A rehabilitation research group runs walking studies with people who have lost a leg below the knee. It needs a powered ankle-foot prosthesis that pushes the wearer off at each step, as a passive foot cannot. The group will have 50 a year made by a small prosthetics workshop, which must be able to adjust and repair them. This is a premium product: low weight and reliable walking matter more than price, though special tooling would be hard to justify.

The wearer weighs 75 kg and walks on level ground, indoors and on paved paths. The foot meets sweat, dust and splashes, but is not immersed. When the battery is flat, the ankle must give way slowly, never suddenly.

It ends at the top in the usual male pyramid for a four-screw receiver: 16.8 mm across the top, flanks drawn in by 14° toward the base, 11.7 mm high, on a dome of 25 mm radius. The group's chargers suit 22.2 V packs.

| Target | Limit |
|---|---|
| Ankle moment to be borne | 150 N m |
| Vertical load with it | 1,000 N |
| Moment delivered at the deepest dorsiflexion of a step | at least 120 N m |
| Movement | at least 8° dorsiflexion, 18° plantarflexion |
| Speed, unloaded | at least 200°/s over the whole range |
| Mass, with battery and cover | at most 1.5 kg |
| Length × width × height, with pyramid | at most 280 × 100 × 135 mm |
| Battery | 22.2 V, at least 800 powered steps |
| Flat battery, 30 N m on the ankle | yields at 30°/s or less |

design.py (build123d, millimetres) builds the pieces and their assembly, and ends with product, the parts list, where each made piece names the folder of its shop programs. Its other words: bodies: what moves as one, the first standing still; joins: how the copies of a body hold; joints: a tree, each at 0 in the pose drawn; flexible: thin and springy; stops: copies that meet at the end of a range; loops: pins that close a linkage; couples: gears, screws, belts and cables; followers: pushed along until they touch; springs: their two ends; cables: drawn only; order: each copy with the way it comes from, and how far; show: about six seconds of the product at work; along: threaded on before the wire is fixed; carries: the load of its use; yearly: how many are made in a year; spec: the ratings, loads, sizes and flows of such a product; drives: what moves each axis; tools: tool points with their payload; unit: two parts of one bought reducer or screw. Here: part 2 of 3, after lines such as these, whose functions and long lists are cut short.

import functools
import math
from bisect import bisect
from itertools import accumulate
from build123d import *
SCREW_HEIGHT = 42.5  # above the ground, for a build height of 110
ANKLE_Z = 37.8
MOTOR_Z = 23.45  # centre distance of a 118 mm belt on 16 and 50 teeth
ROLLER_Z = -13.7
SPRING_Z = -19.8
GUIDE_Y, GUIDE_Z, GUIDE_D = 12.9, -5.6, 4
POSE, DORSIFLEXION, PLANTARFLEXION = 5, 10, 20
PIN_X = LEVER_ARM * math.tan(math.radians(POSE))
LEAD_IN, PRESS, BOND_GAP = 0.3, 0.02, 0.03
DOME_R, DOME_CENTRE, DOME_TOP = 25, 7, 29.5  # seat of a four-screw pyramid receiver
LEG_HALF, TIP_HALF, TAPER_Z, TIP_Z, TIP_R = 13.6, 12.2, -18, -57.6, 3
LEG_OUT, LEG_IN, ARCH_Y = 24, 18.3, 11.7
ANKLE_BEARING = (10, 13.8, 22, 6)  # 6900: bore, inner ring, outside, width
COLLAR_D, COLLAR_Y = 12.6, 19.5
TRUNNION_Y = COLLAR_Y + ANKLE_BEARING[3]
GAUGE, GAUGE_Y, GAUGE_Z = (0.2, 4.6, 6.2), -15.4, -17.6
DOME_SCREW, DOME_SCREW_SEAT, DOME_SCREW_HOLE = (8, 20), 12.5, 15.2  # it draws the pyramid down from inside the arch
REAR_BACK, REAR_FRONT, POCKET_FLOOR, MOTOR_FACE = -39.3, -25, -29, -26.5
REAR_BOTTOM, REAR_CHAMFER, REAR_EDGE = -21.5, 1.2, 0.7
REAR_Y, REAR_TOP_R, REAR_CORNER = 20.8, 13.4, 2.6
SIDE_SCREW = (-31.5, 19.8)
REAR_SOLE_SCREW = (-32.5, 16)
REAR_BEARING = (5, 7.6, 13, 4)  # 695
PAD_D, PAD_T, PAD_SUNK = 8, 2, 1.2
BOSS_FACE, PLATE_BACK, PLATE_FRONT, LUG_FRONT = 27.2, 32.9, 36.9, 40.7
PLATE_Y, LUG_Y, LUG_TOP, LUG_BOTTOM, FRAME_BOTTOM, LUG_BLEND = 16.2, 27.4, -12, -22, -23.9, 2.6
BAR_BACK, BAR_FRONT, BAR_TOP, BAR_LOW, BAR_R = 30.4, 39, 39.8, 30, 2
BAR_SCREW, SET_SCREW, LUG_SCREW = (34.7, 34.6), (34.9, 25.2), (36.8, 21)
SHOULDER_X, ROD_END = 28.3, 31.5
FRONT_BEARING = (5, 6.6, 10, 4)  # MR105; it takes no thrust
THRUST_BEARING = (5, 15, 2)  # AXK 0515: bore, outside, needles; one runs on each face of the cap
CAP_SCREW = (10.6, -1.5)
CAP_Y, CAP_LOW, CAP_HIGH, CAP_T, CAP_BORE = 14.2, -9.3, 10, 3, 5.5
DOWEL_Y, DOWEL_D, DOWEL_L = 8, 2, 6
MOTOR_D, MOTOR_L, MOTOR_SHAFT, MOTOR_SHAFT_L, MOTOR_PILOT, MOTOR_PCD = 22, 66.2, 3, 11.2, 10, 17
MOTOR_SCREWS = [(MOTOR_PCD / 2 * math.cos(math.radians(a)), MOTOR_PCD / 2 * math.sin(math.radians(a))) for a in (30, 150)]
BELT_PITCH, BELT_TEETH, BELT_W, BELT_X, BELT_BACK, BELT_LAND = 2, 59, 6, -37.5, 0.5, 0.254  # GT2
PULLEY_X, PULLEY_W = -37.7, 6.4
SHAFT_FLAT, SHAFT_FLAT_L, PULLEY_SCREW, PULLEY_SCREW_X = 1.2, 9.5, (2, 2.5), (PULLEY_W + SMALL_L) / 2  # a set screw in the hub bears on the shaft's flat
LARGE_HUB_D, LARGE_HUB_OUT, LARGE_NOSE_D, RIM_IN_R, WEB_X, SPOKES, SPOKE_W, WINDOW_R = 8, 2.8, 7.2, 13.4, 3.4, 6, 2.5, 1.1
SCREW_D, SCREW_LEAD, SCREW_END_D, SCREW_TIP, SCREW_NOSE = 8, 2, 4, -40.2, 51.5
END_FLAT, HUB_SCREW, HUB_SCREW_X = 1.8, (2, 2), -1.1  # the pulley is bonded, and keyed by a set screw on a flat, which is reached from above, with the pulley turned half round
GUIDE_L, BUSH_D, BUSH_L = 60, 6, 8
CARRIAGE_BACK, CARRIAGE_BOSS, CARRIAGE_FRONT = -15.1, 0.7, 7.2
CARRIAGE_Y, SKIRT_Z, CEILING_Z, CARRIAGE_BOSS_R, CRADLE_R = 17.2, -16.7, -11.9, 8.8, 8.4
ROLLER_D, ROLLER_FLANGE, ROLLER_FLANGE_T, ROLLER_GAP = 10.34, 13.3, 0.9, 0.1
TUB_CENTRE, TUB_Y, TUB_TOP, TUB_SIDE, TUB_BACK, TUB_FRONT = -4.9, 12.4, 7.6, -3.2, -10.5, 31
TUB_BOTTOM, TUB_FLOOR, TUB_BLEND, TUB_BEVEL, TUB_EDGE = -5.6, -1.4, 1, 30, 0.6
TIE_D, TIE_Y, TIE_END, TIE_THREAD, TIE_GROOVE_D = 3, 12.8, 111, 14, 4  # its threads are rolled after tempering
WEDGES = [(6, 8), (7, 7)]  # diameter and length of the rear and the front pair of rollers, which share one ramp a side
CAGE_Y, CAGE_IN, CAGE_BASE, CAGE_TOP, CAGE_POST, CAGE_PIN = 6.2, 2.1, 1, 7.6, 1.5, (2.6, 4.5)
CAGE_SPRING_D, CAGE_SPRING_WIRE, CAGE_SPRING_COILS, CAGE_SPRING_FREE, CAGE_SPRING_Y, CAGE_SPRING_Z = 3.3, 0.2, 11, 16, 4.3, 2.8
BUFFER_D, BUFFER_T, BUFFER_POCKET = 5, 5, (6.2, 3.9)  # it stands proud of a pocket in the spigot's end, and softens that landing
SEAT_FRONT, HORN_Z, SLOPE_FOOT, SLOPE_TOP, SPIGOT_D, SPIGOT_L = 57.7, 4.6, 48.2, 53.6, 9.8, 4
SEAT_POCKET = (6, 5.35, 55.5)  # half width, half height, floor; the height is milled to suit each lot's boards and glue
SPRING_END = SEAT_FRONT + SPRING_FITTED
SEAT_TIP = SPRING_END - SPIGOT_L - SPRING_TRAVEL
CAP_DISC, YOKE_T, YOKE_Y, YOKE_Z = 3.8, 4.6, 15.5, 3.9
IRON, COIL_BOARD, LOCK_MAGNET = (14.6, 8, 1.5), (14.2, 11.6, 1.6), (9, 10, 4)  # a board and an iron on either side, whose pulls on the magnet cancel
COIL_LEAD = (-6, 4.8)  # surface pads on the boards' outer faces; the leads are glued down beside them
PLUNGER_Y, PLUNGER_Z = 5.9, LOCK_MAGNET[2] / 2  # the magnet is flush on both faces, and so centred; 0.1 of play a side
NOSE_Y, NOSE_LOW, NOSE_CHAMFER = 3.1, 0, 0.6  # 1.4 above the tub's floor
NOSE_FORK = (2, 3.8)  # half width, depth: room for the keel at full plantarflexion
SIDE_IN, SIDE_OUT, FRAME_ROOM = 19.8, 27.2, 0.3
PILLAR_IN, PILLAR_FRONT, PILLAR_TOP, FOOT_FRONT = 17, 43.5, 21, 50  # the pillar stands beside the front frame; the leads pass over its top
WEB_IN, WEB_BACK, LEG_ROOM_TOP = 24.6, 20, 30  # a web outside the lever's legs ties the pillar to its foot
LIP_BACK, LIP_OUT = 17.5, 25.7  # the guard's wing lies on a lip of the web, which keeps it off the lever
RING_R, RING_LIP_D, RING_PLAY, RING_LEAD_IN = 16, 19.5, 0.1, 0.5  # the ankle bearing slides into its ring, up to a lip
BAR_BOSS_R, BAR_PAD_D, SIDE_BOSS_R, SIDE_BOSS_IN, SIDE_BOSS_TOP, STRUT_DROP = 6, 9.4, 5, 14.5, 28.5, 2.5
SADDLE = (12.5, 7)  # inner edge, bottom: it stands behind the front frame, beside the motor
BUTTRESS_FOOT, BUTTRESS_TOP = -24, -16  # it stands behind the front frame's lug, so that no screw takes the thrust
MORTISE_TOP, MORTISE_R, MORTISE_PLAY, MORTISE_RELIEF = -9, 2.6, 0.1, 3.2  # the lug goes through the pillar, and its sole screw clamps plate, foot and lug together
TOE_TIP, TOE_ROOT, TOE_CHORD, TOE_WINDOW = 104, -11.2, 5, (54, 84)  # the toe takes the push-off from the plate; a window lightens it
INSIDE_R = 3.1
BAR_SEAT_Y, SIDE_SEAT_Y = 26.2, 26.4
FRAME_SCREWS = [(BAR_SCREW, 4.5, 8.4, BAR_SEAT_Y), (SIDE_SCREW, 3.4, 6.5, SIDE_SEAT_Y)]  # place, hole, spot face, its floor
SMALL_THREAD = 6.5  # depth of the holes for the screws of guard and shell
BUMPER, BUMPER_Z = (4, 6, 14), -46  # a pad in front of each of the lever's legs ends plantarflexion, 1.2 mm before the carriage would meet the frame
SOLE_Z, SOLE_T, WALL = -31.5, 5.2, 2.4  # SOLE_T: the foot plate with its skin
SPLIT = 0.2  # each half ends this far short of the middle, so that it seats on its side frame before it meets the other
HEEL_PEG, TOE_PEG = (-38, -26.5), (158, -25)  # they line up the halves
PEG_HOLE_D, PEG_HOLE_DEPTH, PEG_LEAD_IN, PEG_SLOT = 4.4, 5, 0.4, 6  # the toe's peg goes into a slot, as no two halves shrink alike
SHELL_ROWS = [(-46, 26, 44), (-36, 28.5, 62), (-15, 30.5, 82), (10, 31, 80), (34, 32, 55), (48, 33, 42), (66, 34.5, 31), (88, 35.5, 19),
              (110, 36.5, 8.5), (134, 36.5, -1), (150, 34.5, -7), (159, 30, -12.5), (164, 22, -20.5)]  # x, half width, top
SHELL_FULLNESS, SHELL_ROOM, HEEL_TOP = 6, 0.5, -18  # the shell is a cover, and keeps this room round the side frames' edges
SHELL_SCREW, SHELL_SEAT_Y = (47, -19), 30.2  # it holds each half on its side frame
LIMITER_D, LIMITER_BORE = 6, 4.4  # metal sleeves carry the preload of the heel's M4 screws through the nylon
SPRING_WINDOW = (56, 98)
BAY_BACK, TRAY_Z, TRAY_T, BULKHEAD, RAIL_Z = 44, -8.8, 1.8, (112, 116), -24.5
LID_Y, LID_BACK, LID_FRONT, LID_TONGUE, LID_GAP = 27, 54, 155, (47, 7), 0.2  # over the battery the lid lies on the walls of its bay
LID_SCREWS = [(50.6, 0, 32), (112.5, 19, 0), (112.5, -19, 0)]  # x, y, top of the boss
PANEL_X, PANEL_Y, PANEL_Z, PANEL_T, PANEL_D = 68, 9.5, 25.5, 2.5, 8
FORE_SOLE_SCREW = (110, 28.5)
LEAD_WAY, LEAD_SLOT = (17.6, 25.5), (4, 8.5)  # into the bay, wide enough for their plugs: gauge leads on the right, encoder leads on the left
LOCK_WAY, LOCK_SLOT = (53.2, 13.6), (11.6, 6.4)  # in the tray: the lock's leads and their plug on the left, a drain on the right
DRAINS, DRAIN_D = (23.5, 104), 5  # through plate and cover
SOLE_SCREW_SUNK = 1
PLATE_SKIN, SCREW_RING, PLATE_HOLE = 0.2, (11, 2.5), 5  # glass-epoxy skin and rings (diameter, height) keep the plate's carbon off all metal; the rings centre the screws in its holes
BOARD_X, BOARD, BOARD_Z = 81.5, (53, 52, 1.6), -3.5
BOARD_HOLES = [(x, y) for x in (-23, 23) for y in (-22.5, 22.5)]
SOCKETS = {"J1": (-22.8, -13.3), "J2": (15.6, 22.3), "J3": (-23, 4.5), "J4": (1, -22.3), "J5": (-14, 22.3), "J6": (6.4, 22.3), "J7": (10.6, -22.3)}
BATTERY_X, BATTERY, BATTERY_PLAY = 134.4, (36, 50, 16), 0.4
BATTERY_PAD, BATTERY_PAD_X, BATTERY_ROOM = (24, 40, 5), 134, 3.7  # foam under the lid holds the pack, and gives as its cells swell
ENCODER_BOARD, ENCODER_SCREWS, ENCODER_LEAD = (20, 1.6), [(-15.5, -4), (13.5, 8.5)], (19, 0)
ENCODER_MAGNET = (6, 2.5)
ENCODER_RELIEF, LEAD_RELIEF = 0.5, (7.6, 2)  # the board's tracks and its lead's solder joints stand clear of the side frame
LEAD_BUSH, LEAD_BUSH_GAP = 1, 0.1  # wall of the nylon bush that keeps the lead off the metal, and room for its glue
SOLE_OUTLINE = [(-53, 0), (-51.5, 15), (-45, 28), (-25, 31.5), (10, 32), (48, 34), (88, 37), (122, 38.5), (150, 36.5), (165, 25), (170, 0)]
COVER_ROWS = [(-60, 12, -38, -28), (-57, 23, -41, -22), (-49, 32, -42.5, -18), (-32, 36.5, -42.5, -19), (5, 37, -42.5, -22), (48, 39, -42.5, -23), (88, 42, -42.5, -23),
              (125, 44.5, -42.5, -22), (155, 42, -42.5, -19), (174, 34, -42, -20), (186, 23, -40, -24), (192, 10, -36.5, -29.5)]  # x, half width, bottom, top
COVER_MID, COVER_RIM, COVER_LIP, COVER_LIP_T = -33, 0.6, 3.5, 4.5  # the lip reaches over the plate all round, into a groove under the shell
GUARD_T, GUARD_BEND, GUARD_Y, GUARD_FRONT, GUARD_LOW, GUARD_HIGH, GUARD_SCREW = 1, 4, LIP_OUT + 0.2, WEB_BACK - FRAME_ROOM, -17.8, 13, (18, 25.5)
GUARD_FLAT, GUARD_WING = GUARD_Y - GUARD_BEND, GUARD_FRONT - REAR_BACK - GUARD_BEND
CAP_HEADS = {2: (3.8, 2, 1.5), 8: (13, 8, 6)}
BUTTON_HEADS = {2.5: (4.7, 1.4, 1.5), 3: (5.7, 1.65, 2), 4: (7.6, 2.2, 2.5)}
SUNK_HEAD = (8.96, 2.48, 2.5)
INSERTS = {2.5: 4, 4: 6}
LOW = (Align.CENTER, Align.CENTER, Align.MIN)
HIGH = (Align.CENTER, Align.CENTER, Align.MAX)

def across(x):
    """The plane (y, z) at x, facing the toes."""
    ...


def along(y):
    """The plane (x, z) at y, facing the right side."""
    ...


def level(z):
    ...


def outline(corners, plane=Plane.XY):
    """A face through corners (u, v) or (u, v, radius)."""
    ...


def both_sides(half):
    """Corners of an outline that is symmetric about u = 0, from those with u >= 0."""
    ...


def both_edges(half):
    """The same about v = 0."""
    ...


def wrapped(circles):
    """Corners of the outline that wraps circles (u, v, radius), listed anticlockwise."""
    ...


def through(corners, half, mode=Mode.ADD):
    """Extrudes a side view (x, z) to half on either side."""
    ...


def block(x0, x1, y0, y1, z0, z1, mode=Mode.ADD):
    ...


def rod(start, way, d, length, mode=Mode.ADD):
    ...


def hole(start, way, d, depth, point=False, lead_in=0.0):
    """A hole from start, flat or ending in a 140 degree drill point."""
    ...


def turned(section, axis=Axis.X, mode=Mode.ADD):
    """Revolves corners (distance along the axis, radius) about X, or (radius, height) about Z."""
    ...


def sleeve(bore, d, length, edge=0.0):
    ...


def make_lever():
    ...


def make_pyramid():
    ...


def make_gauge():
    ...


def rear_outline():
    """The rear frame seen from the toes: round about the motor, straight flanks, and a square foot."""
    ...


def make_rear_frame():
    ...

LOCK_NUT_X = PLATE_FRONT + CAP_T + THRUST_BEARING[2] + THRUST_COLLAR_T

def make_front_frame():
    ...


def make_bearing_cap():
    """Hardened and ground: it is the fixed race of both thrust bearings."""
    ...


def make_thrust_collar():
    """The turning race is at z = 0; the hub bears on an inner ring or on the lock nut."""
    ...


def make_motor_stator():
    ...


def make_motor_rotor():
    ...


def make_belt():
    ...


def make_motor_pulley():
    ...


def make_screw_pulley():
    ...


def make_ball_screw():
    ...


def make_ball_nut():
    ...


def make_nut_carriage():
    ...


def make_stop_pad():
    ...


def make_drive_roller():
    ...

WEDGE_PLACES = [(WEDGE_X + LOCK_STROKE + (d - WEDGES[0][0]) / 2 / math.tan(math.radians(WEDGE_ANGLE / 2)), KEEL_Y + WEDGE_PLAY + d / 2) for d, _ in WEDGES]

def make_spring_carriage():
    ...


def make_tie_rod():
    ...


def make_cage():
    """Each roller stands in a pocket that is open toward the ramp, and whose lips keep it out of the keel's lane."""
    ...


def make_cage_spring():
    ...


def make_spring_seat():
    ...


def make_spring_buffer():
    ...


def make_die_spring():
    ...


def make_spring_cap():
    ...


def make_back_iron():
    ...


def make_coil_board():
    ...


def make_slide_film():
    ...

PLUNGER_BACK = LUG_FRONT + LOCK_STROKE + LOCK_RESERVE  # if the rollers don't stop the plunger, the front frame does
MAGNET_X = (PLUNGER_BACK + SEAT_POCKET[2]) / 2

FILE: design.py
def plunger_outline():
    half, depth = NOSE_FORK
    return both_edges([(TUB_FRONT + depth, half, 1.1), (TUB_FRONT, half), (TUB_FRONT, NOSE_Y), (PLUNGER_BACK, NOSE_Y), (PLUNGER_BACK, PLUNGER_Y), (SEAT_POCKET[2], PLUNGER_Y)])


def magnet_pocket():
    x, y = LOCK_MAGNET[0] / 2 + BOND_GAP, LOCK_MAGNET[1] / 2 + BOND_GAP
    return both_edges([(MAGNET_X - x, y, 1.1), (MAGNET_X + x, y, 1.1)])


def make_plunger():
    with BuildPart() as plunger:
        extrude(outline(plunger_outline(), level(-PLUNGER_Z)), 2 * PLUNGER_Z)
        block(TUB_FRONT, PLUNGER_BACK, -NOSE_Y, NOSE_Y, -PLUNGER_Z, NOSE_LOW, Mode.SUBTRACT)
        chamfer(plunger.faces().group_by(Axis.X)[0].edges().group_by(Axis.Z)[0], NOSE_CHAMFER)
        extrude(outline(magnet_pocket(), level(-PLUNGER_Z)), 2 * PLUNGER_Z, mode=Mode.SUBTRACT)
    return plunger.part


def make_lock_magnet():
    with BuildPart() as magnet:
        with BuildSketch():
            RectangleRounded(*LOCK_MAGNET[:2], 1.1)
        extrude(amount=LOCK_MAGNET[2])
    return magnet.part


# Foot

def half_section(x, half, mid, top, fullness):
    """A superellipse at x, from one side over its crown to the other."""
    turns = [k * math.pi / 400 for k in range(401)]
    fine = [Vector(x, half * math.copysign(abs(math.cos(t)) ** (2 / fullness), math.cos(t)), mid + (top - mid) * (math.sin(t) ** (2 / fullness) if 0 < k < 400 else 0)) for k, t in enumerate(turns)]
    run = [0, *accumulate((b - a).length for a, b in zip(fine, fine[1:]))]
    spots = [(bisect(run, s := run[-1] * k / 14) - 1, s) for k in range(1, 14)]
    points = [fine[0], *(fine[i] + (fine[i + 1] - fine[i]) * ((s - run[i]) / (run[i + 1] - run[i])) for i, s in spots), fine[-1]]
    ways = [Vector(0, 0, way * math.copysign(run[-1] / 14, top - mid)) for way in (1, -1)]
    return Edge.make_spline(points, ways, parameters=list(range(15)), scale=False)


def evened(rows, count=24):
    """Rows at even steps, on curves that pass through the given ones and never overshoot them."""
    steps = [math.hypot(b[0] - a[0], max(abs(v - u) for u, v in zip(a[1:], b[1:]))) for a, b in zip(rows, rows[1:])]
    rates = [[(v - u) / h for u, v in zip(a, b)] for a, b, h in zip(rows, rows[1:], steps)]
    slopes = [rates[0], *([2 * p * q / (p + q) if p * q > 0 else 0 for p, q in zip(a, b)] for a, b in zip(rates, rates[1:])), rates[-1]]
    out = []
    for i in range(count):
        s, k = i * sum(steps) / (count - 1), 0
        while k < len(steps) - 1 and s > steps[k]:
            s, k = s - steps[k], k + 1
        t, h = s / steps[k], steps[k]
        out.append([(1 + 2 * t) * (1 - t) ** 2 * a + t * (1 - t) ** 2 * h * p + t * t * (3 - 2 * t) * b + t * t * (t - 1) * h * q for a, b, p, q in zip(rows[k], rows[k + 1], slopes[k], slopes[k + 1])])
    return out


@functools.cache
def shell_skin(inset=0.0):
    """The foot's outer body, or the same drawn in by inset."""
    base = SOLE_Z - 1
    return Solid.make_loft([Wire([half_section(x, half - inset, base, top - 1.15 * inset, SHELL_FULLNESS), Edge.make_line((x, inset - half, base), (x, half - inset, base))]) for x, half, top in evened(SHELL_ROWS)])


def shell_side():
    """The shell seen from the side: sole rail, the cover of the side frame's foot, and the instep."""
    heel, toe = SHELL_ROWS[0][0] + 1, SHELL_ROWS[-1][0] + 2
    return [(heel, SOLE_Z), (toe, SOLE_Z), (toe, BAR_TOP + 10), (BAY_BACK, BAR_TOP + 10), (BAY_BACK, BAR_LOW), (WEB_BACK, 0, 30), (WEB_BACK - 10, LUG_BOTTOM, 20),
            (REAR_FRONT + 3, LUG_BOTTOM), (REAR_FRONT, REAR_BOTTOM), (REAR_BACK, REAR_BOTTOM), (REAR_BACK, HEEL_TOP), (heel, HEEL_TOP, 3)]


# The face of the lever's leg at full plantarflexion, about the middle of its pad: x leaves the face, z runs up it
LEG_TAPER = math.atan2(LEG_HALF - TIP_HALF, TAPER_Z - TIP_Z)
BUMPER_PLACE = Pos(0, 0, ANKLE_Z) * Rot(0, -PLANTARFLEXION, 0) * Pos(LEG_HALF + (BUMPER_Z - TAPER_Z) * math.tan(LEG_TAPER), 0, BUMPER_Z) * Rot(0, math.degrees(LEG_TAPER), 0)


def bumper_seat(z):
    """The pillar's back at a height, where the pad lies on it."""
    low, high = ((BUMPER_PLACE * Pos(BUMPER[0], 0, v)).position for v in (0, 1))
    return low.X + (z - low.Z) * (high.X - low.X) / (high.Z - low.Z), z


def meet(a, b, radius):
    """The corner between two lines, each (angle of its normal, distance from the ankle axis)."""
    (s, p), (t, q) = ((math.radians(angle), distance) for angle, distance in (a, b))
    return (p * math.sin(t) - q * math.sin(s)) / math.sin(t - s), ANKLE_Z + (q * math.cos(s) - p * math.cos(t)) / math.sin(t - s), radius


def side_boss():
    """The boss that lies on the rear frame's shoulder, and reaches back to the guard."""
    (x, z), r = SIDE_SCREW, SIDE_BOSS_R
    return [(x + r, SIDE_BOSS_TOP), (REAR_BACK, SIDE_BOSS_TOP, 1), (REAR_BACK, z + 2, 3), (x - 3, z - r, 3), (x + r, z - r, r)]


def side_outline():
    """A side frame seen from the side: foot and toe, pillar, the ring round the ankle bearing, and the strut to the rear frame."""
    front, top, back, strut, behind, under = (0, BAR_SCREW[0] + BAR_BOSS_R), (70, RING_R), (140, RING_R), (295, STRUT_DROP), (225, RING_R), (290, RING_R)
    (x, _), *boss = side_boss()
    return [(WEB_BACK, SOLE_Z, 1), (TOE_TIP, SOLE_Z, 2), (TOE_TIP, SOLE_Z + TOE_CHORD, 2), (PILLAR_FRONT, TOE_ROOT, INSIDE_R), (PILLAR_FRONT, 0, 20), (front[1], PILLAR_TOP, 20),
            meet(front, top, BAR_BOSS_R), meet(top, back, RING_R), meet(back, (270, ANKLE_Z - SIDE_BOSS_TOP), 5), *boss,
            meet((0, x), strut, INSIDE_R), meet(strut, behind, INSIDE_R), meet(behind, under, RING_R), meet(under, (0, LIP_BACK), 8),
            (LIP_BACK, GUARD_LOW + 1, 3), (WEB_BACK, LUG_BOTTOM, 6)]


def leg_room():
    """Where the lever's legs swing, seen from the side: from the buttress up the pads' seat, and back under the ring."""
    return [(0, BUTTRESS_FOOT), (WEB_BACK + 2, BUTTRESS_FOOT, 4), (PLATE_BACK - 3, BUTTRESS_TOP, 2), bumper_seat(BUTTRESS_TOP), (*bumper_seat(LEG_ROOM_TOP), 5), (0, ANKLE_Z - RING_R - 2)]


def wing_rebate():
    return [(0, SOLE_Z), (WEB_BACK, SOLE_Z), (WEB_BACK, GUARD_HIGH + 2, INSIDE_R), (0, GUARD_HIGH + 2)]


def saddle_outline():
    return [(*bumper_seat(SADDLE[1]), 0.5), (PLATE_BACK, SADDLE[1], 0.5), (PLATE_BACK, PILLAR_TOP, 0.5), (*bumper_seat(PILLAR_TOP), 0.5)]


def mortise():
    return [(PLATE_BACK, LUG_BOTTOM), (LUG_FRONT + MORTISE_PLAY, LUG_BOTTOM), (LUG_FRONT + MORTISE_PLAY, MORTISE_TOP, MORTISE_R), (PLATE_BACK, MORTISE_TOP, MORTISE_R)]


def mortise_reliefs():
    """Centres of the holes that clear the lug's lower corners."""
    return [(x + way * MORTISE_RELIEF / 4, z + MORTISE_RELIEF / 4) for (x, z), way in zip(mortise()[:2], (1, -1))]


def toe_window():
    back, front = TOE_WINDOW
    floor, slope = SOLE_Z + TOE_CHORD, (TOE_ROOT - SOLE_Z - TOE_CHORD) / (TOE_TIP - PILLAR_FRONT)
    return [(back, floor, INSIDE_R), (front, floor, 2.1), (back, floor + (front - back) * slope, INSIDE_R)]


def side_frame():
    """What both side frames share, drawn as the left one."""
    depth, (guard_y, guard_z) = SIDE_OUT - SADDLE[0], GUARD_SCREW
    with BuildPart() as frame:
        block(WEB_BACK, FOOT_FRONT, PILLAR_IN, SIDE_IN, SOLE_Z, PILLAR_TOP)
        block(REAR_BACK, TOE_TIP, SIDE_IN, SIDE_OUT, SOLE_Z, ANKLE_Z + RING_R + 1)
        extrude(outline(saddle_outline(), along(PILLAR_IN)), PILLAR_IN - SADDLE[0])
        extrude(outline(side_boss(), along(SIDE_IN)), SIDE_IN - SIDE_BOSS_IN)
        rod((BAR_SCREW[0], PLATE_Y, BAR_SCREW[1]), (0, 1, 0), BAR_PAD_D, SIDE_IN - PLATE_Y)
        extrude(outline(side_outline(), along(SIDE_OUT)), depth, mode=Mode.INTERSECT)
        extrude(outline(leg_room(), along(WEB_IN)), depth, mode=Mode.SUBTRACT)
        extrude(outline(wing_rebate(), along(SIDE_OUT)), SIDE_OUT - LIP_OUT, mode=Mode.SUBTRACT)
        extrude(outline(rear_outline(), across(REAR_BACK)), REAR_FRONT - REAR_BACK, mode=Mode.SUBTRACT)
        for opening in (mortise(), toe_window()):
            extrude(outline(opening, along(SIDE_OUT)), depth, mode=Mode.SUBTRACT)
        for x, z in mortise_reliefs():
            hole((x, SIDE_OUT, z), (0, -1, 0), MORTISE_RELIEF, depth)
        hole((0, SIDE_IN, ANKLE_Z), (0, 1, 0), ANKLE_BEARING[2], TRUNNION_Y + RING_PLAY - SIDE_IN, lead_in=RING_LEAD_IN)
        hole((0, SIDE_OUT, ANKLE_Z), (0, -1, 0), RING_LIP_D, depth)
        for (x, z), bore, spot_face, seat in FRAME_SCREWS:
            hole((x, SIDE_OUT, z), (0, -1, 0), bore, depth)
            hole((x, SIDE_OUT, z), (0, -1, 0), spot_face, SIDE_OUT - seat)
        hole((*LUG_SCREW, SOLE_Z), (0, 0, 1), 4.5, LUG_BOTTOM - SOLE_Z + 2)
        hole((SHELL_SCREW[0], SIDE_OUT, SHELL_SCREW[1]), (0, -1, 0), 2.5, SMALL_THREAD, point=True)
        hole((REAR_BACK, guard_y, guard_z), (1, 0, 0), 2, SMALL_THREAD, point=True)
    return frame.part


def make_side_frame_right():
    with BuildPart() as frame:
        add(side_frame().mirror(Plane.XZ))
    return frame.part


def encoder_relief():
    return wrapped([(0, ANKLE_Z, ENCODER_BOARD[0] / 2 + 0.3), (ENCODER_LEAD[0], ANKLE_Z + ENCODER_LEAD[1], 4.3)])


def lead_slot(grow):
    """The way of the encoder's lead, wide enough for its plug, about the middle of its pads."""
    return slot_outline(0, 0, LEAD_SLOT[1] + 2 * grow, LEAD_SLOT[0] + 2 * grow)


def bush_seat():
    return [(ENCODER_LEAD[0] + u, ANKLE_Z + ENCODER_LEAD[1] + v, r) for u, v, r in lead_slot(LEAD_BUSH + LEAD_BUSH_GAP)]


def make_lead_bush():
    with BuildPart() as bush:
        for grow, mode in ((LEAD_BUSH, Mode.ADD), (0, Mode.SUBTRACT)):
            extrude(outline(lead_slot(grow)), SIDE_OUT - LEAD_RELIEF[1] - SIDE_IN, mode=mode)
    return bush.part


def make_side_frame_left():
    with BuildPart() as frame:
        add(side_frame())
        extrude(outline(encoder_relief(), along(SIDE_OUT)), ENCODER_RELIEF, mode=Mode.SUBTRACT)
        for u, v in ENCODER_SCREWS:
            hole((u, SIDE_OUT, ANKLE_Z + v), (0, -1, 0), 2, SIDE_OUT - SIDE_IN)
        hole((ENCODER_LEAD[0], SIDE_OUT, ANKLE_Z + ENCODER_LEAD[1]), (0, -1, 0), *LEAD_RELIEF)
        extrude(outline(bush_seat(), along(SIDE_OUT)), SIDE_OUT - SIDE_IN, mode=Mode.SUBTRACT)
    return frame.part


def slot_outline(u, v, length, width):
    r = min(length, width) / 2 - 0.5
    return [(u + a * length / 2, v + b * width / 2, r) for a, b in ((-1, -1), (1, -1), (1, 1), (-1, 1))]


def lid_outline(grow):
    y, (tip, tongue) = LID_Y + grow, LID_TONGUE
    return both_edges([(tip - grow, tongue + grow, 3), (LID_BACK - grow, tongue + grow, 3), (LID_BACK - grow, y, 4), (LID_FRONT + grow, y, 4)])


BATTERY_Z = SOLE_Z + TRAY_T


@functools.cache
def lid_blank(grow):
    """All that lies over the bays."""
    with BuildPart() as blank:
        extrude(outline(lid_outline(grow), level(BATTERY_Z)), 80)
        add(shell_skin(WALL), mode=Mode.SUBTRACT)
    return blank.part


@functools.cache
def shell_room():
    """The bay of the main board."""
    with BuildPart() as room:
        block(BAY_BACK + WALL, BULKHEAD[1], -LID_Y - LID_GAP, LID_Y + LID_GAP, TRAY_Z + TRAY_T, BAR_TOP + 10)
        add(shell_skin(WALL), mode=Mode.INTERSECT)
    return room.part


def encoder_outline(grow):
    return wrapped([(*ENCODER_SCREWS[0], 2.8 + grow), (*ENCODER_LEAD, 4 + grow), (*ENCODER_SCREWS[1], 2.8 + grow), (0, 0, ENCODER_BOARD[0] / 2 + grow)])

@functools.cache
def shell_whole():
    """Both halves before they are parted."""
    with BuildPart() as shell:
        add(shell_skin())
        through(shell_side(), 45, Mode.INTERSECT)
        through(slot_outline(sum(SPRING_WINDOW) / 2, (RAIL_Z + TRAY_Z) / 2, SPRING_WINDOW[1] - SPRING_WINDOW[0], TRAY_Z - RAIL_Z), 45, Mode.SUBTRACT)
        block(REAR_FRONT + 3, BAY_BACK, -SIDE_OUT, SIDE_OUT, LUG_BOTTOM, 70, Mode.SUBTRACT)  # the walls lie on the side frames
        block(WEB_BACK - SHELL_ROOM, TOE_TIP + SHELL_ROOM, -SIDE_OUT, SIDE_OUT, SOLE_Z, TRAY_Z, Mode.SUBTRACT)
        block(PLATE_BACK - SHELL_ROOM, LUG_FRONT + SHELL_ROOM, -LUG_Y - SHELL_ROOM, LUG_Y + SHELL_ROOM, LUG_BOTTOM - SHELL_ROOM, LUG_TOP + SHELL_ROOM, Mode.SUBTRACT)
        add(shell_room(), mode=Mode.SUBTRACT)
        add(lid_blank(LID_GAP), mode=Mode.SUBTRACT)
        extrude(outline(both_edges([(BULKHEAD[1], BATTERY[1] / 2 + BATTERY_PLAY), (BATTERY_X + BATTERY[0] / 2 + BATTERY_PLAY, BATTERY[1] / 2 + BATTERY_PLAY, 1.5)]), level(BATTERY_Z)), 45, mode=Mode.SUBTRACT)
        block(BULKHEAD[0], BULKHEAD[1] + 3, -2, 2, SOLE_Z, BATTERY_Z + 2, Mode.SUBTRACT)  # the battery's bay drains into the tunnel
        with BuildSketch(level(SOLE_Z)):  # the groove for the cover's lip
            Rectangle(400, 100)
            add(sole_outline(COVER_LIP + 0.2), mode=Mode.SUBTRACT)
        extrude(amount=COVER_LIP_T + 0.3, mode=Mode.SUBTRACT)
        block(REAR_FRONT - 4, PLATE_BACK, -TUB_Y - 0.4, TUB_Y + 0.4, SPRING_Z + TUB_BOTTOM - 0.2, 0, Mode.SUBTRACT)  # the spring carriage's track
        block(LUG_FRONT - 0.3, BULKHEAD[0], -17, 17, SOLE_Z, TRAY_Z, Mode.SUBTRACT)  # the spring's tunnel
        for side in (1, -1):
            extrude(outline([(x, side * y, 3) for x, y in ((-24, 3), (12, 3), (12, 24), (-24, 24))], level(SOLE_Z)), 4, mode=Mode.SUBTRACT)
            hole((SHELL_SCREW[0], side * SIDE_OUT, SHELL_SCREW[1]), (0, side, 0), 2.9, 10)
            hole((SHELL_SCREW[0], side * SHELL_SEAT_Y, SHELL_SCREW[1]), (0, side, 0), BUTTON_HEADS[2.5][0] + 1.3, 10)
            hole((REAR_SOLE_SCREW[0], side * REAR_SOLE_SCREW[1], SOLE_Z), (0, 0, 1), LIMITER_D, 11)
            hole((FORE_SOLE_SCREW[0], side * FORE_SOLE_SCREW[1], SOLE_Z), (0, 0, 1), 5, 9)
            extrude(outline(slot_outline(side * LEAD_WAY[0], LEAD_WAY[1], *LEAD_SLOT), across(BAY_BACK)), WALL, mode=Mode.SUBTRACT)
            extrude(outline(slot_outline(LOCK_WAY[0], side * LOCK_WAY[1], *LOCK_SLOT), level(TRAY_Z)), TRAY_T, mode=Mode.SUBTRACT)
            for x, y in [(BOARD_X + u, v) for u, v in BOARD_HOLES if v * side > 0]:
                rod((x, y, TRAY_Z), (0, 0, 1), 7, BOARD_Z - TRAY_Z)
                hole((x, y, TRAY_Z), (0, 0, 1), 3.5, BOARD_Z - TRAY_Z)
        for x, y, top in LID_SCREWS[1:]:
            rod((x, y, TRAY_Z + 1), (0, 0, 1), 7, top - TRAY_Z - 1)
            hole((x, y, top), (0, 0, -1), 3.5, 6)
        hole((BAY_BACK - 1, 0, MOTOR_Z - 3), (1, 0, 0), 13, 5)  # motor leads
        rooms = [(THRUST_BEARING[1] + 1.2, LOCK_NUT_X + 0.8 - BAY_BACK), (11, SCREW_NOSE + 0.8 - BAY_BACK)]  # for the screw's collar and nut
        for d, depth in rooms:
            rod((BAY_BACK, 0, 0), (1, 0, 0), d + 3.2, depth + 1.6)
        for d, depth in rooms:
            hole((BAY_BACK, 0, 0), (1, 0, 0), d, depth)
    return shell.part


def shell_half(side):
    with BuildPart() as half:
        add(shell_whole())
        block(-60, 200, side * SPLIT, side * 50, SOLE_Z - 1, 70, Mode.INTERSECT)
    return half.part


def make_shell_right():
    with BuildPart() as shell:
        add(shell_half(-1))
        hole((HEEL_PEG[0], -SPLIT, HEEL_PEG[1]), (0, -1, 0), PEG_HOLE_D, PEG_HOLE_DEPTH, lead_in=PEG_LEAD_IN)
        for grow, depth, taper in ((0, PEG_HOLE_DEPTH, 0), (2 * PEG_LEAD_IN, PEG_LEAD_IN, 45)):
            with BuildSketch(along(-SPLIT)):
                with Locations(TOE_PEG):
                    SlotOverall(PEG_SLOT + grow, PEG_HOLE_D + grow)
            extrude(amount=depth, taper=taper, mode=Mode.SUBTRACT)
    return shell.part


def make_shell_left():
    (x, y, top), clear = LID_SCREWS[0], BAY_BACK + WALL + 0.3
    with BuildPart() as shell:
        add(shell_half(1))
        for u, z in (HEEL_PEG, TOE_PEG):
            revolve(outline([(u, SPLIT), (u + 2, SPLIT), (u + 2, -3.4), (u + 1.4, -4), (u, -4)], level(z)), Axis((u, 0, z), (0, 1, 0)))
        extrude(outline([(BAY_BACK + 1, SPLIT), (clear, SPLIT), (clear, y - 3.5), (x + 3.5, y - 3.5, 3.5), (x + 3.5, y + 3.5, 3.5), (BAY_BACK + 1, y + 3.5)], level(top)), -6)
        hole((x, y, top), (0, 0, -1), 3.5, 6)
    return shell.part


def make_lid():
    with BuildPart() as lid:
        add(lid_blank(0))
        with Locations((BATTERY_PAD_X, 0, BATTERY_Z + BATTERY[2] + BATTERY_ROOM)):  # a flat seat for the foam, which also stiffens the toe
            Box(*BATTERY_PAD[:2], 20, align=LOW)
        for x, y, top in LID_SCREWS:
            rod((x, y, top), (0, 0, 1), 7, 15)
        for side in (1, -1):
            rod((PANEL_X, side * PANEL_Y, PANEL_Z - PANEL_T), (0, 0, 1), 16, 15)
        add(shell_skin(), mode=Mode.INTERSECT)
        for x, y, top in LID_SCREWS:
            hole((x, y, top), (0, 0, 1), 2.9, 3)
            hole((x, y, top + 3), (0, 0, 1), 5.2, 15)
        for side in (1, -1):
            hole((PANEL_X, side * PANEL_Y, PANEL_Z), (0, 0, 1), 13, 15)
            hole((PANEL_X, side * PANEL_Y, PANEL_Z), (0, 0, -1), PANEL_D + 0.3, PANEL_T)
            hole((PANEL_X, side * PANEL_Y, PANEL_Z - PANEL_T), (0, 0, -1), 16, 6)
    return lid.part


def make_battery_pad():
    with BuildPart() as pad:
        with BuildSketch():
            RectangleRounded(*BATTERY_PAD[:2], 2)
        extrude(amount=BATTERY_PAD[2])
    return pad.part


def make_bumper():
    with BuildPart() as bumper:
        with BuildSketch():
            RectangleRounded(BUMPER[2], BUMPER[1], 1)
        extrude(amount=BUMPER[0])
    return bumper.part


def guard_blank(half):
    """The guard laid flat, its wings reaching to half."""
    with BuildSketch(mode=Mode.PRIVATE) as blank:
        add(outline(both_sides([(half, GUARD_LOW, 1), (half, GUARD_HIGH, 1), (GUARD_FLAT - 1.5, GUARD_HIGH, 0.6), (GUARD_FLAT + 0.5, GUARD_SCREW[1] + 2.5, 4), (7, MOTOR_Z + REAR_TOP_R - 1, 8)])))
        Circle(LARGE_HUB_D / 2 + 0.75, mode=Mode.SUBTRACT)
        with Locations(*((side * GUARD_SCREW[0], GUARD_SCREW[1]) for side in (1, -1))):
            Circle(1.3, mode=Mode.SUBTRACT)
    return blank.face()


def make_guard():
    """It also keeps the belt on its flangeless pulleys."""
    tip, outside = GUARD_T + GUARD_BEND + GUARD_WING, GUARD_Y + GUARD_T
    with BuildPart() as guard:
        extrude(guard_blank(outside), GUARD_T, dir=(0, 0, 1))
        for side in (1, -1):
            block(side * GUARD_FLAT, side * outside, GUARD_LOW, GUARD_HIGH, 0, GUARD_T, Mode.SUBTRACT)
            wing = [(GUARD_FLAT, 0), (outside, 0, GUARD_BEND + GUARD_T), (outside, tip), (GUARD_Y, tip), (GUARD_Y, GUARD_T, GUARD_BEND), (GUARD_FLAT, GUARD_T)]
            extrude(outline([(side * u, *rest) for u, *rest in wing], along(GUARD_HIGH)), GUARD_HIGH - GUARD_LOW)
        fillet(guard.faces().group_by(Axis.Z)[-1].edges().filter_by(Axis.X), 1)
    return guard.part


def make_encoder_board():
    with BuildPart() as board:
        extrude(outline(encoder_outline(0)), ENCODER_BOARD[1])
        with Locations(*ENCODER_SCREWS):
            Hole(1.2)
    return board.part


def make_encoder_cap():
    with BuildPart() as cap:
        extrude(outline(encoder_outline(1.4), level(-3)), 3 + ENCODER_BOARD[1])
        fillet(cap.faces().sort_by(Axis.Z)[0].edges(), 1.2)
        extrude(outline(encoder_outline(0.25), level(-1.4)), 3, mode=Mode.SUBTRACT)
        for u, v in ENCODER_SCREWS:
            rod((u, v, -1.4), (0, 0, 1), 5, 1.4)
            hole((u, v, 0), (0, 0, -1), 2.5, 3)
    return cap.part


def make_main_board():
    with BuildPart() as board:
        with BuildSketch():
            RectangleRounded(*BOARD[:2], 3)
            with Locations(*BOARD_HOLES):
                Circle(1.35, mode=Mode.SUBTRACT)
        extrude(amount=BOARD[2])
    return board.part


def make_battery():
    with BuildPart() as pack:
        Box(*BATTERY, align=LOW)
        fillet(pack.edges(), 2)
    return pack.part


def sole_outline(inset=0.0):
    """The foot plate's edge, or the same drawn in by inset."""
    points = [Vector(*p) for p in both_edges(SOLE_OUTLINE)]
    inward = [(points[(k + 1) % len(points)] - points[k - 1]).normalized().rotate(Axis.Z, -90) for k in range(len(points))]
    return -Face(Wire([Edge.make_spline([p + n * inset for p, n in zip(points, inward)], periodic=True)]))


SOLE_SCREWS = [(x, side * y) for x, y in (REAR_SOLE_SCREW, LUG_SCREW, FORE_SOLE_SCREW) for side in (1, -1)]


def make_plate_skin():
    """It ends inside the cover's lip, as the shell does."""
    with BuildPart() as skin:
        extrude(sole_outline(COVER_LIP + 0.2), PLATE_SKIN, dir=(0, 0, 1))
        for x, y in SOLE_SCREWS:
            hole((x, y, 0), (0, 0, 1), 4.5, PLATE_SKIN)
        for x in DRAINS:
            hole((x, 0, 0), (0, 0, 1), DRAIN_D, PLATE_SKIN)
    return skin.part


def make_screw_ring():
    d, height = SCREW_RING
    with BuildPart() as ring:
        Cylinder(d / 2, height, align=LOW)
        hole((0, 0, 0), (0, 0, 1), 4.5, height, lead_in=(SUNK_HEAD[0] - 4.5) / 2)
    return ring.part


def make_foot_plate():
    d, height = SCREW_RING
    with BuildPart() as plate:
        extrude(sole_outline(), SOLE_T - PLATE_SKIN, dir=(0, 0, 1))
        for x, y in SOLE_SCREWS:
            hole((x, y, 0), (0, 0, 1), d + 2 * BOND_GAP, SOLE_SCREW_SUNK + height)
            hole((x, y, 0), (0, 0, 1), PLATE_HOLE, SOLE_T)
        for x in DRAINS:
            hole((x, 0, 0), (0, 0, 1), DRAIN_D, SOLE_T)
    return plate.part


@functools.cache
def cover_skin():
    return Solid.make_loft([Wire([half_section(x, half, COVER_MID, top, 4), half_section(x, half, COVER_MID, bottom, 4)]) for x, half, bottom, top in evened(COVER_ROWS, 36)])


@functools.cache
def cover_room():
    """The bed of the foot plate, and the opening above it, whose lip is stretched over the plate."""
    with BuildPart() as room:
        for inset, z, height in ((-0.1, SOLE_Z - SOLE_T, SOLE_T - PLATE_SKIN + 0.1), (COVER_LIP, SOLE_Z - PLATE_SKIN + 0.1, COVER_LIP_T + PLATE_SKIN), (COVER_RIM, SOLE_Z + 0.1 + COVER_LIP_T, 15)):
            extrude(level(z) * sole_outline(inset), height, dir=(0, 0, 1))
        for x in DRAINS:
            rod((x, 0, -SCREW_HEIGHT - 1), (0, 0, 1), DRAIN_D, SCREW_HEIGHT + SOLE_Z)
    return room.part


def make_foot_cover():
    with BuildPart() as cover:
        add(cover_skin())
        add(cover_room(), mode=Mode.SUBTRACT)
    return cover.part


# Standard parts

def socket(top, across_flats, depth):
    with BuildSketch(level(top)) as key:
        RegularPolygon(across_flats / 2, 6, major_radius=False)
    return extrude(key.sketch, -depth, mode=Mode.PRIVATE)


def shank(d, length):
    return [(0, -length), (0.38 * d, -length), (d / 2, 0.12 * d - length)]


def make_screw(head, d, length):
    """A cap, button, countersunk or set screw with a hexagon socket."""
    if head == "cap":
        width, top, key = CAP_HEADS[d]
        section = [(d / 2, 0), (width / 2, 0), (width / 2, 0.9 * top), (width / 2 - 0.1 * top, top)]
    elif head == "button":
        width, top, key = BUTTON_HEADS[d]
        section = [(d / 2, 0), (width / 2, 0), (width / 2, 0.15 * top), (0.4 * width, top, 0.7 * top)]
    elif head == "sunk":
        (width, height, key), top = SUNK_HEAD, 0
        section = [(d / 2, -height), (width / 2, 0)]
    else:
        top, key, section = 0, 0.45 * d, [(d / 2, 0)]
    with BuildPart() as screw:
        turned([*shank(d, length), *section, (0, top)], Axis.Z)
        add(socket(top, key, 0.42 * d), mode=Mode.SUBTRACT)
    return screw.part


def make_nut(d, across_flats, height, collar=0.0):
    corner = across_flats / math.sqrt(3)
    with BuildPart() as nut:
        with BuildSketch():
            RegularPolygon(corner, 6)
        extrude(amount=height)
        turned([(0, 0), (across_flats / 2, 0), (corner + 0.1, 0.1 * d), (corner + 0.1, height - 0.1 * d), (across_flats / 2, height), (0, height)], Axis.Z, Mode.INTERSECT)
        if collar:
            turned([(0, height), (0.47 * across_flats, height), (0.47 * across_flats, height + collar, 0.6), (0, height + collar)], Axis.Z)
        hole((0, 0, 0), (0, 0, 1), d, height + collar)
    return nut.part


def make_insert(d):
    with BuildPart() as insert:
        Cylinder(d / 2 + 0.5, INSERTS[d], align=HIGH)
        Hole(d / 2)
    return insert.part


def make_pin(d, length, edge=0.2):
    with BuildPart() as pin:
        Cylinder(d / 2, length, align=LOW)
        chamfer(pin.edges().filter_by(GeomType.CIRCLE), edge)
    return pin.part


def make_inner_ring(bearing):
    return sleeve(bearing[0], bearing[1], bearing[3])


def make_outer_ring(bearing):
    """With the seals, which lie a little below its faces."""
    _, inner, outside, width = bearing
    r, lip, race = outside / 2, inner / 2 + 0.05, outside / 2 - 0.07 * outside
    with BuildPart() as ring:
        turned([(lip, 0.3), (race, 0.3), (race, 0), (r - 0.3, 0), (r, 0.3), (r, width - 0.3), (r - 0.3, width), (race, width), (race, width - 0.3), (lip, width - 0.3)], Axis.Z)
    return ring.part


def make_button():
    with BuildPart() as button:
        turned([(0, -12), (3.2, -12), (3.2, -9), (PANEL_D / 2, -9), (PANEL_D / 2, 0), (5.2, 0), (5.2, 0.8), (4.4, 1.5), (3, 1.5), (3, 3, 0.5), (0, 3)], Axis.Z)
        for side in (1, -1):
            block(-0.8, 0.8, side * 1.6, side * 2, -15, -12)
    return button.part


def make_charge_socket():
    with BuildPart() as jack:
        turned([(0, -13), (3.25, -13), (3.25, -8), (PANEL_D / 2, -8), (PANEL_D / 2, 0), (5, 0), (5, 2), (2.85, 2), (2.85, -8), (1, -8), (1, 0, 0.6), (0, 0)], Axis.Z)
    return jack.part


def make_socket_cap():
    with BuildPart() as cap:
        turned([(0, 0.5), (1.2, 0.5), (1.2, -3), (2.88, -3), (2.88, 2), (5, 2), (5, 3.2, 0.6), (0, 3.2)], Axis.Z)
    return cap.part


# Places

FOOT = Pos(0, 0, SCREW_HEIGHT)
SHANK = FOOT * Pos(0, 0, ANKLE_Z) * Rot(0, -POSE, 0)
CARRIAGE = FOOT * Pos(PIN_X, 0, 0)
MODULE = FOOT * Pos(0, 0, SPRING_Z)
FORWARD, BACKWARD, DOWN = Rot(0, 90, 0), Rot(0, -90, 0), Rot(180, 0, 0)
SIDES = (-1, 1)  # right, left
OUTWARD = {side: Rot(-90 * side, 0, 0) for side in SIDES}
ENCODER = FOOT * Pos(0, SIDE_OUT + ENCODER_BOARD[1], ANKLE_Z) * OUTWARD[-1]
GUIDE_X = ROD_END - GUIDE_L
IRON_Z = -SEAT_POCKET[1]
COIL_X = SEAT_POCKET[2] - 0.2 - COIL_BOARD[0] / 2
SET_SCREW_Y = math.sqrt((MOTOR_D / 2) ** 2 - (SET_SCREW[1] - MOTOR_Z - 0.75) ** 2) + 4
SOLE_SEAT = SOLE_Z - SOLE_T + SOLE_SCREW_SUNK
NEEDLES_X = (PLATE_FRONT - THRUST_BEARING[2], PLATE_FRONT + CAP_T)

if __name__ == "__main__":
    ankle_inner, ankle_outer = make_inner_ring(ANKLE_BEARING), make_outer_ring(ANKLE_BEARING)
    needles, collar = sleeve(THRUST_BEARING[0] + 0.06, THRUST_BEARING[1] - 0.1, THRUST_BEARING[2]), make_thrust_collar()
    gauge, roller, cage_spring, iron, coil = make_gauge(), make_drive_roller(), make_cage_spring(), make_back_iron(), make_coil_board()
    guide_rod, bush, pad = make_pin(GUIDE_D, GUIDE_L, 0.4), sleeve(GUIDE_D + 0.04, BUSH_D, BUSH_L, 0.2), make_stop_pad()
    (rear_wedge, front_wedge), dowel, film = (make_pin(*size, 0.3) for size in WEDGES), make_pin(DOWEL_D, DOWEL_L), make_slide_film()
    bumper, limiter = make_bumper(), sleeve(LIMITER_BORE, LIMITER_D, REAR_BOTTOM - SOLE_Z, 0.2)
    motor_screw, cap_screw, set_screw = make_screw("cap", 2, 5), make_screw("button", 2.5, 8), make_screw("set", 2, 4)
    bar_screw, side_screw, board_screw = make_screw("button", 4, 16), make_screw("button", 3, 16), make_screw("button", 2.5, 6)
    sole_screw, fore_screw, screw_ring = make_screw("sunk", 4, 20), make_screw("sunk", 4, 12), make_screw_ring()
    guard_screw, encoder_screw = make_screw("cap", 2, 5), make_screw("cap", 2, 8)
    small_insert, large_insert = make_insert(2.5), make_insert(4)
    rod_nut, panel_nut = make_nut(3, 5.5, 2.4, 1.6), make_nut(PANEL_D, 11, 2)
    assembly = Compound(children=[
        FOOT * make_front_frame(),  # Front frame-1
        FOOT * make_rear_frame(),  # Rear frame-1
        SHANK * make_lever(),  # Lever-1
        SHANK * Pos(0, 0, DOME_TOP) * make_pyramid(),  # Pyramid-1
        SHANK * Pos(0, 0, DOME_SCREW_SEAT) * DOWN * make_screw("cap", *DOME_SCREW),  # Dome screw-1
        *[SHANK * Pos(side * (LEG_HALF + GAUGE[0] / 2), GAUGE_Y, GAUGE_Z) * gauge for side in SIDES],  # Strain gauge
        SHANK * Pos(0, TRUNNION_Y - ENCODER_MAGNET[1], 0) * OUTWARD[1] * make_pin(ENCODER_MAGNET[0] - 0.05, ENCODER_MAGNET[1]),  # Encoder magnet-1
        *[SHANK * OUTWARD[side] * Pos(0, 0, COLLAR_Y) * ankle_inner for side in SIDES],  # Ankle bearing inner
        *[SHANK * OUTWARD[side] * Pos(0, 0, COLLAR_Y) * ankle_outer for side in SIDES],  # Ankle bearing outer
        FOOT * Pos(MOTOR_FACE, 0, MOTOR_Z) * make_motor_stator(),  # Motor stator-1
        FOOT * Pos(MOTOR_FACE, 0, MOTOR_Z) * make_motor_rotor(),  # Motor rotor-1
        *[FOOT * Pos(POCKET_FLOOR, y, MOTOR_Z + z) * BACKWARD * motor_screw for y, z in MOTOR_SCREWS],  # Motor screw
        *[FOOT * Pos(SET_SCREW[0], side * SET_SCREW_Y, SET_SCREW[1]) * OUTWARD[side] * set_screw for side in SIDES],  # Set screw
        FOOT * Pos(PULLEY_X, 0, MOTOR_Z) * make_motor_pulley(),  # Motor pulley-1
        FOOT * Pos(PULLEY_X + PULLEY_SCREW_X, 0, MOTOR_Z - SHAFT_FLAT - PULLEY_SCREW[1]) * DOWN * make_screw("set", *PULLEY_SCREW),  # Pulley screw-1
        FOOT * Pos(PULLEY_X, 0, 0) * make_screw_pulley(),  # Screw pulley-1
        FOOT * Pos(PULLEY_X + HUB_SCREW_X, 0, -END_FLAT - HUB_SCREW[1]) * DOWN * make_screw("set", *HUB_SCREW),  # Hub screw-1
        FOOT * Pos(BELT_X, 0, 0) * make_belt(),  # Belt-1
        FOOT * make_ball_screw(),  # Ball screw-1
        CARRIAGE * make_ball_nut(),  # Ball nut-1
        FOOT * Pos(POCKET_FLOOR, 0, 0) * FORWARD * make_inner_ring(REAR_BEARING),  # Rear bearing inner-1
        FOOT * Pos(POCKET_FLOOR, 0, 0) * FORWARD * make_outer_ring(REAR_BEARING),  # Rear bearing outer-1
        FOOT * Pos(SHOULDER_X, 0, 0) * FORWARD * make_inner_ring(FRONT_BEARING),  # Front bearing inner-1
        FOOT * Pos(SHOULDER_X, 0, 0) * FORWARD * make_outer_ring(FRONT_BEARING),  # Front bearing outer-1
        *[FOOT * Pos(x, 0, 0) * FORWARD * needles for x in NEEDLES_X],  # Thrust bearing
        *[FOOT * Pos(x, 0, 0) * way * collar for x, way in ((NEEDLES_X[0], BACKWARD), (NEEDLES_X[1] + THRUST_BEARING[2], FORWARD))],  # Thrust collar
        FOOT * Pos(LOCK_NUT_X, 0, 0) * FORWARD * make_nut(5, 8, 4.7, 1.5),  # Lock nut-1
        FOOT * Pos(PLATE_FRONT, 0, 0) * make_bearing_cap(),  # Bearing cap-1
        *[FOOT * Pos(PLATE_FRONT + CAP_T, side * CAP_SCREW[0], CAP_SCREW[1]) * FORWARD * cap_screw for side in SIDES],  # Cap screw
        *[FOOT * Pos(GUIDE_X, side * GUIDE_Y, GUIDE_Z) * FORWARD * guide_rod for side in SIDES],  # Guide rod
        *[FOOT * Pos(REAR_FRONT - PAD_SUNK, side * GUIDE_Y, GUIDE_Z) * FORWARD * pad for side in SIDES],  # Stop pad
        CARRIAGE * make_nut_carriage(),  # Nut carriage-1
        *[CARRIAGE * Pos(x, side * GUIDE_Y, GUIDE_Z) * FORWARD * bush for x in (CARRIAGE_BACK, CARRIAGE_FRONT - BUSH_L) for side in SIDES],  # Guide bush
        *[CARRIAGE * Pos(0, side * (CARRIAGE_Y + ROLLER_GAP), ROLLER_Z) * OUTWARD[side] * roller for side in SIDES],  # Drive roller
        MODULE * make_spring_carriage(),  # Spring carriage-1
        MODULE * make_tie_rod(),  # Tie rod-1
        MODULE * make_cage(),  # Roller cage-1
        *[MODULE * Pos(WEDGE_PLACES[0][0], side * WEDGE_PLACES[0][1], TUB_FLOOR + CAGE_BASE) * rear_wedge for side in SIDES],  # Wedge roller
        *[MODULE * Pos(WEDGE_PLACES[1][0], side * WEDGE_PLACES[1][1], TUB_FLOOR + CAGE_BASE) * front_wedge for side in SIDES],  # Front wedge roller
        *[MODULE * Pos(TUB_BACK, side * CAGE_SPRING_Y, CAGE_SPRING_Z) * FORWARD * cage_spring for side in SIDES],  # Cage spring
        MODULE * make_spring_seat(),  # Spring seat-1
        MODULE * Pos(SEAT_TIP - BUFFER_POCKET[1], 0, 0) * FORWARD * make_spring_buffer(),  # Spring buffer-1
        *[MODULE * Pos(LUG_FRONT - DOWEL_L / 2, side * DOWEL_Y, 0) * FORWARD * dowel for side in SIDES],  # Dowel
        MODULE * Pos(SEAT_FRONT, 0, 0) * FORWARD * make_die_spring(),  # Die spring-1
        MODULE * Pos(SPRING_END, 0, 0) * make_spring_cap(),  # Spring cap-1
        *[MODULE * Pos(SPRING_END + YOKE_T, side * TIE_Y, 0) * FORWARD * rod_nut for side in SIDES],  # Rod nut
        *[MODULE * Rot(turn, 0, 0) * Pos(SEAT_POCKET[2] - IRON[0] / 2, 0, IRON_Z) * iron for turn in (0, 180)],  # Back iron
        *[MODULE * Rot(turn, 0, 0) * Pos(COIL_X, 0, IRON_Z + IRON[2]) * coil for turn in (0, 180)],  # Coil board
        *[MODULE * Rot(turn, 0, 0) * Pos(COIL_X, 0, IRON_Z + IRON[2] + COIL_BOARD[2]) * film for turn in (0, 180)],  # Slide film
        MODULE * make_plunger(),  # Lock plunger-1
        MODULE * Pos(MAGNET_X, 0, -LOCK_MAGNET[2] / 2) * make_lock_magnet(),  # Lock magnet-1
        FOOT * make_side_frame_right(),  # Side frame right-1
        FOOT * make_side_frame_left(),  # Side frame left-1
        FOOT * Pos(ENCODER_LEAD[0], SIDE_IN, ANKLE_Z + ENCODER_LEAD[1]) * OUTWARD[1] * make_lead_bush(),  # Lead bush-1
        FOOT * make_shell_right(),  # Shell right-1
        FOOT * make_shell_left(),  # Shell left-1
        *[FOOT * Pos(SHELL_SCREW[0], side * SHELL_SEAT_Y, SHELL_SCREW[1]) * OUTWARD[side] * cap_screw for side in SIDES],  # Shell screw
        *[FOOT * Pos(0, side * (LEG_IN + LEG_OUT) / 2, 0) * BUMPER_PLACE * FORWARD * bumper for side in SIDES],  # Bumper
        *[FOOT * Pos(REAR_SOLE_SCREW[0], side * REAR_SOLE_SCREW[1], SOLE_Z) * limiter for side in SIDES],  # Heel limiter
        FOOT * make_lid(),  # Lid-1
        *[FOOT * Pos(BAR_SCREW[0], side * BAR_SEAT_Y, BAR_SCREW[1]) * OUTWARD[side] * bar_screw for side in SIDES],  # Bar screw
        *[FOOT * Pos(SIDE_SCREW[0], side * SIDE_SEAT_Y, SIDE_SCREW[1]) * OUTWARD[side] * side_screw for side in SIDES],  # Side screw
        FOOT * across(REAR_BACK - GUARD_T).location * make_guard(),  # Guard-1
        *[FOOT * Pos(REAR_BACK - GUARD_T, side * GUARD_SCREW[0], GUARD_SCREW[1]) * BACKWARD * guard_screw for side in SIDES],  # Guard screw
        FOOT * Pos(0, 0, SOLE_Z - SOLE_T) * make_foot_plate(),  # Foot plate-1
        FOOT * Pos(0, 0, SOLE_Z - PLATE_SKIN) * make_plate_skin(),  # Plate skin-1
        *[FOOT * Pos(x, y, SOLE_SEAT) * screw_ring for x, y in SOLE_SCREWS],  # Screw ring
        *[FOOT * Pos(x, y, SOLE_SEAT) * DOWN * sole_screw for x, y in SOLE_SCREWS[:4]],  # Sole screw
        *[FOOT * Pos(x, y, SOLE_SEAT) * DOWN * fore_screw for x, y in SOLE_SCREWS[4:]],  # Forefoot screw
        *[FOOT * Pos(x, y, SOLE_Z) * DOWN * large_insert for x, y in SOLE_SCREWS[4:]],  # Forefoot insert
        FOOT * make_foot_cover(),  # Foot cover-1
        FOOT * Pos(BOARD_X, 0, BOARD_Z) * make_main_board(),  # Main board-1
        *[FOOT * Pos(BOARD_X + x, y, BOARD_Z) * small_insert for x, y in BOARD_HOLES],  # Board insert
        *[FOOT * Pos(BOARD_X + x, y, BOARD_Z + BOARD[2]) * board_screw for x, y in BOARD_HOLES],  # Board screw
        *[FOOT * Pos(x, y, top) * small_insert for x, y, top in LID_SCREWS],  # Lid insert
        *[FOOT * Pos(x, y, top + 3) * cap_screw for x, y, top in LID_SCREWS],  # Lid screw
        FOOT * Pos(BATTERY_X, 0, BATTERY_Z) * make_battery(),  # Battery-1
        FOOT * Pos(BATTERY_PAD_X, 0, BATTERY_Z + BATTERY[2] + BATTERY_ROOM) * DOWN * make_battery_pad(),  # Battery pad-1
        FOOT * Pos(PANEL_X, -PANEL_Y, PANEL_Z) * make_button(),  # Power button-1
        FOOT * Pos(PANEL_X, PANEL_Y, PANEL_Z) * make_charge_socket(),  # Charge socket-1
        FOOT * Pos(PANEL_X, PANEL_Y, PANEL_Z) * make_socket_cap(),  # Socket cap-1
        *[FOOT * Pos(PANEL_X, side * PANEL_Y, PANEL_Z - PANEL_T) * DOWN * panel_nut for side in SIDES],  # Panel nut
        ENCODER * make_encoder_board(),  # Encoder board-1
        ENCODER * make_encoder_cap(),  # Encoder cap-1
        *[ENCODER * Pos(u, v, -3) * DOWN * encoder_screw for u, v in ENCODER_SCREWS],  # Encoder screw
    ])

# Product
#
# Supply and leads
# - Pack, 22.2 V, 19 A peak: battery lead to J1, 20 A fuse F1, surge diode D1, then the three half bridges and the lock's switch, out and back through two planes of 70 um copper each.
# - Charging, 25.2 V, 0.35 A: charge socket to the pack's own protection board.
# - Gate rail, 12 V, 0.1 A, and logic rail, 3.3 V, 0.4 A: from the pack through the power button (J2). The button drops the gate rail, and with it motor and lock.
# - Motor, 5.4 A steady, 19 A peak: half bridges, three phase leads from J3; its Hall sensors on J4. In braking, the controller lets 1 A at most back into the pack, and none into a full one;
#   it burns the rest in the windings, with a current that makes no torque.
# - Damper: unless the controller runs, Q8 to Q10 short the three phases, fed by the motor itself if the pack is flat. The ankle then yields by only 20 deg/s under 30 N m.
# - Lock, two boards in series, 1.5 ohm and 0.37 N/A: Q7 gives them 11 A (4 N) for the 5 ms of the stroke, then pulses 2.6 A (0.95 N, against 0.8 N of the cage's springs) until the rollers bite; two leads from J5.
#   A capacitor in its gate signal ends any pulse after 10 ms, and if Q7 fails shut, the lock's own slow 2 A fuse F2 opens before the boards are 25 K warmer.
# - Ankle encoder, 3.3 V: six leads from J6. Strain gauges, a half bridge on 3.3 V: two leads each from J7.
# - Main and encoder board are varnished against sweat and splashes; what gets into the foot leaves through the drains.
#
# All screws that run in metal and have no nylon patch, and the ball nut's nose, take medium thread-locker.

AHEAD, LEFT, UP = [1, 0, 0], [0, 1, 0], [0, 0, 1]
ALUMINIUM = {"material": "aluminium 7075-T6", "finish": "aluminium"}
NYLON = {"material": "PA12", "finish": "white plastic"}
RUBBER = {"material": "rubber NBR", "finish": "black rubber"}
BOARD_TOP = BOARD_Z + BOARD[2]


def spot(place, x=0.0, y=0.0, z=0.0):
    return [round(v, 3) for v in (place * Pos(x, y, z)).position]


def copies(name, count):
    return [f"{name}-{k + 1}" for k in range(count)]


def on_foot(x, y, z, way):
    return ["foot", spot(FOOT, x, y, z), list(way)]


def on_shank(x, y, z, way):
    return ["shank", spot(SHANK, x, y, z), spot(Rot(0, -POSE, 0), *way)]


def into(name, du=0.0, dv=0.0, height=1.0):
    """Where a lead drops into its plug on the main board."""
    u, v = SOCKETS[name]
    return on_foot(BOARD_X + u + du, v + dv, BOARD_TOP + height, (0, 0, -1))


def at_coil(side, board, way=1):
    """A pad on the outer face of the lower (-1) or upper (1) coil board; the lead leaves it (1) or comes to it (-1)."""
    return on_foot(COIL_X + COIL_LEAD[0], side * (COIL_LEAD[1] + 0.2), SPRING_Z - board * (IRON_Z + IRON[2]), (0, 0, board * way))


def to_lock_plug(pin):
    x, y = LOCK_WAY[0] - 2 - pin, LOCK_WAY[1] + 1.6
    return on_foot(x, y, TRAY_Z + 1, (0, 0, 1)), on_foot(x, y + 2, 10, (0.1, 0.2, 1)), on_foot(60, 21, 19 + pin, (1, 0.3, 0)), into("J5", 2.5 * pin, 0, 11), into("J5", 2.5 * pin)


def gauge_loop(lane):
    """A gauge's lead is glued down as far as the leg's front edge, and rises from there in a free loop, which takes up the 12 mm that this edge travels."""
    y = -SIDE_IN + 0.7 * (lane + 1)
    return (on_shank(LEG_HALF + 3, y, GAUGE_Z + 3.5, (0.5, 0, 1)), on_foot(24.5, y, ANKLE_Z, (1, 0, 0)), on_foot(28.3, y, 31, (0.15, 0, -1)), on_foot(35, y, LEAD_WAY[1], (1, 0, 0)), on_foot(BAY_BACK + 1, y, LEAD_WAY[1], (1, 0, 0)),
            on_foot(60, y - 3, 15, (1, -0.1, -0.6)), on_foot(80, y - 1.5, 9, (1, 0, -0.1)), into("J7", lane - 1.5))


def bearing(name, grams):
    return {"bought": name, "material": "bearing steel", "grams": grams}


def thread(male, d, pitch, start, end):
    return {"male": male, "d": d, "pitch": pitch, "from": list(start), "to": list(end)}


MOTOR = "brushless DC motor 22 x 66, four-pole, 120 W, 10.1 mNm/A, 21000 rpm at 22.2 V, with Hall sensors"
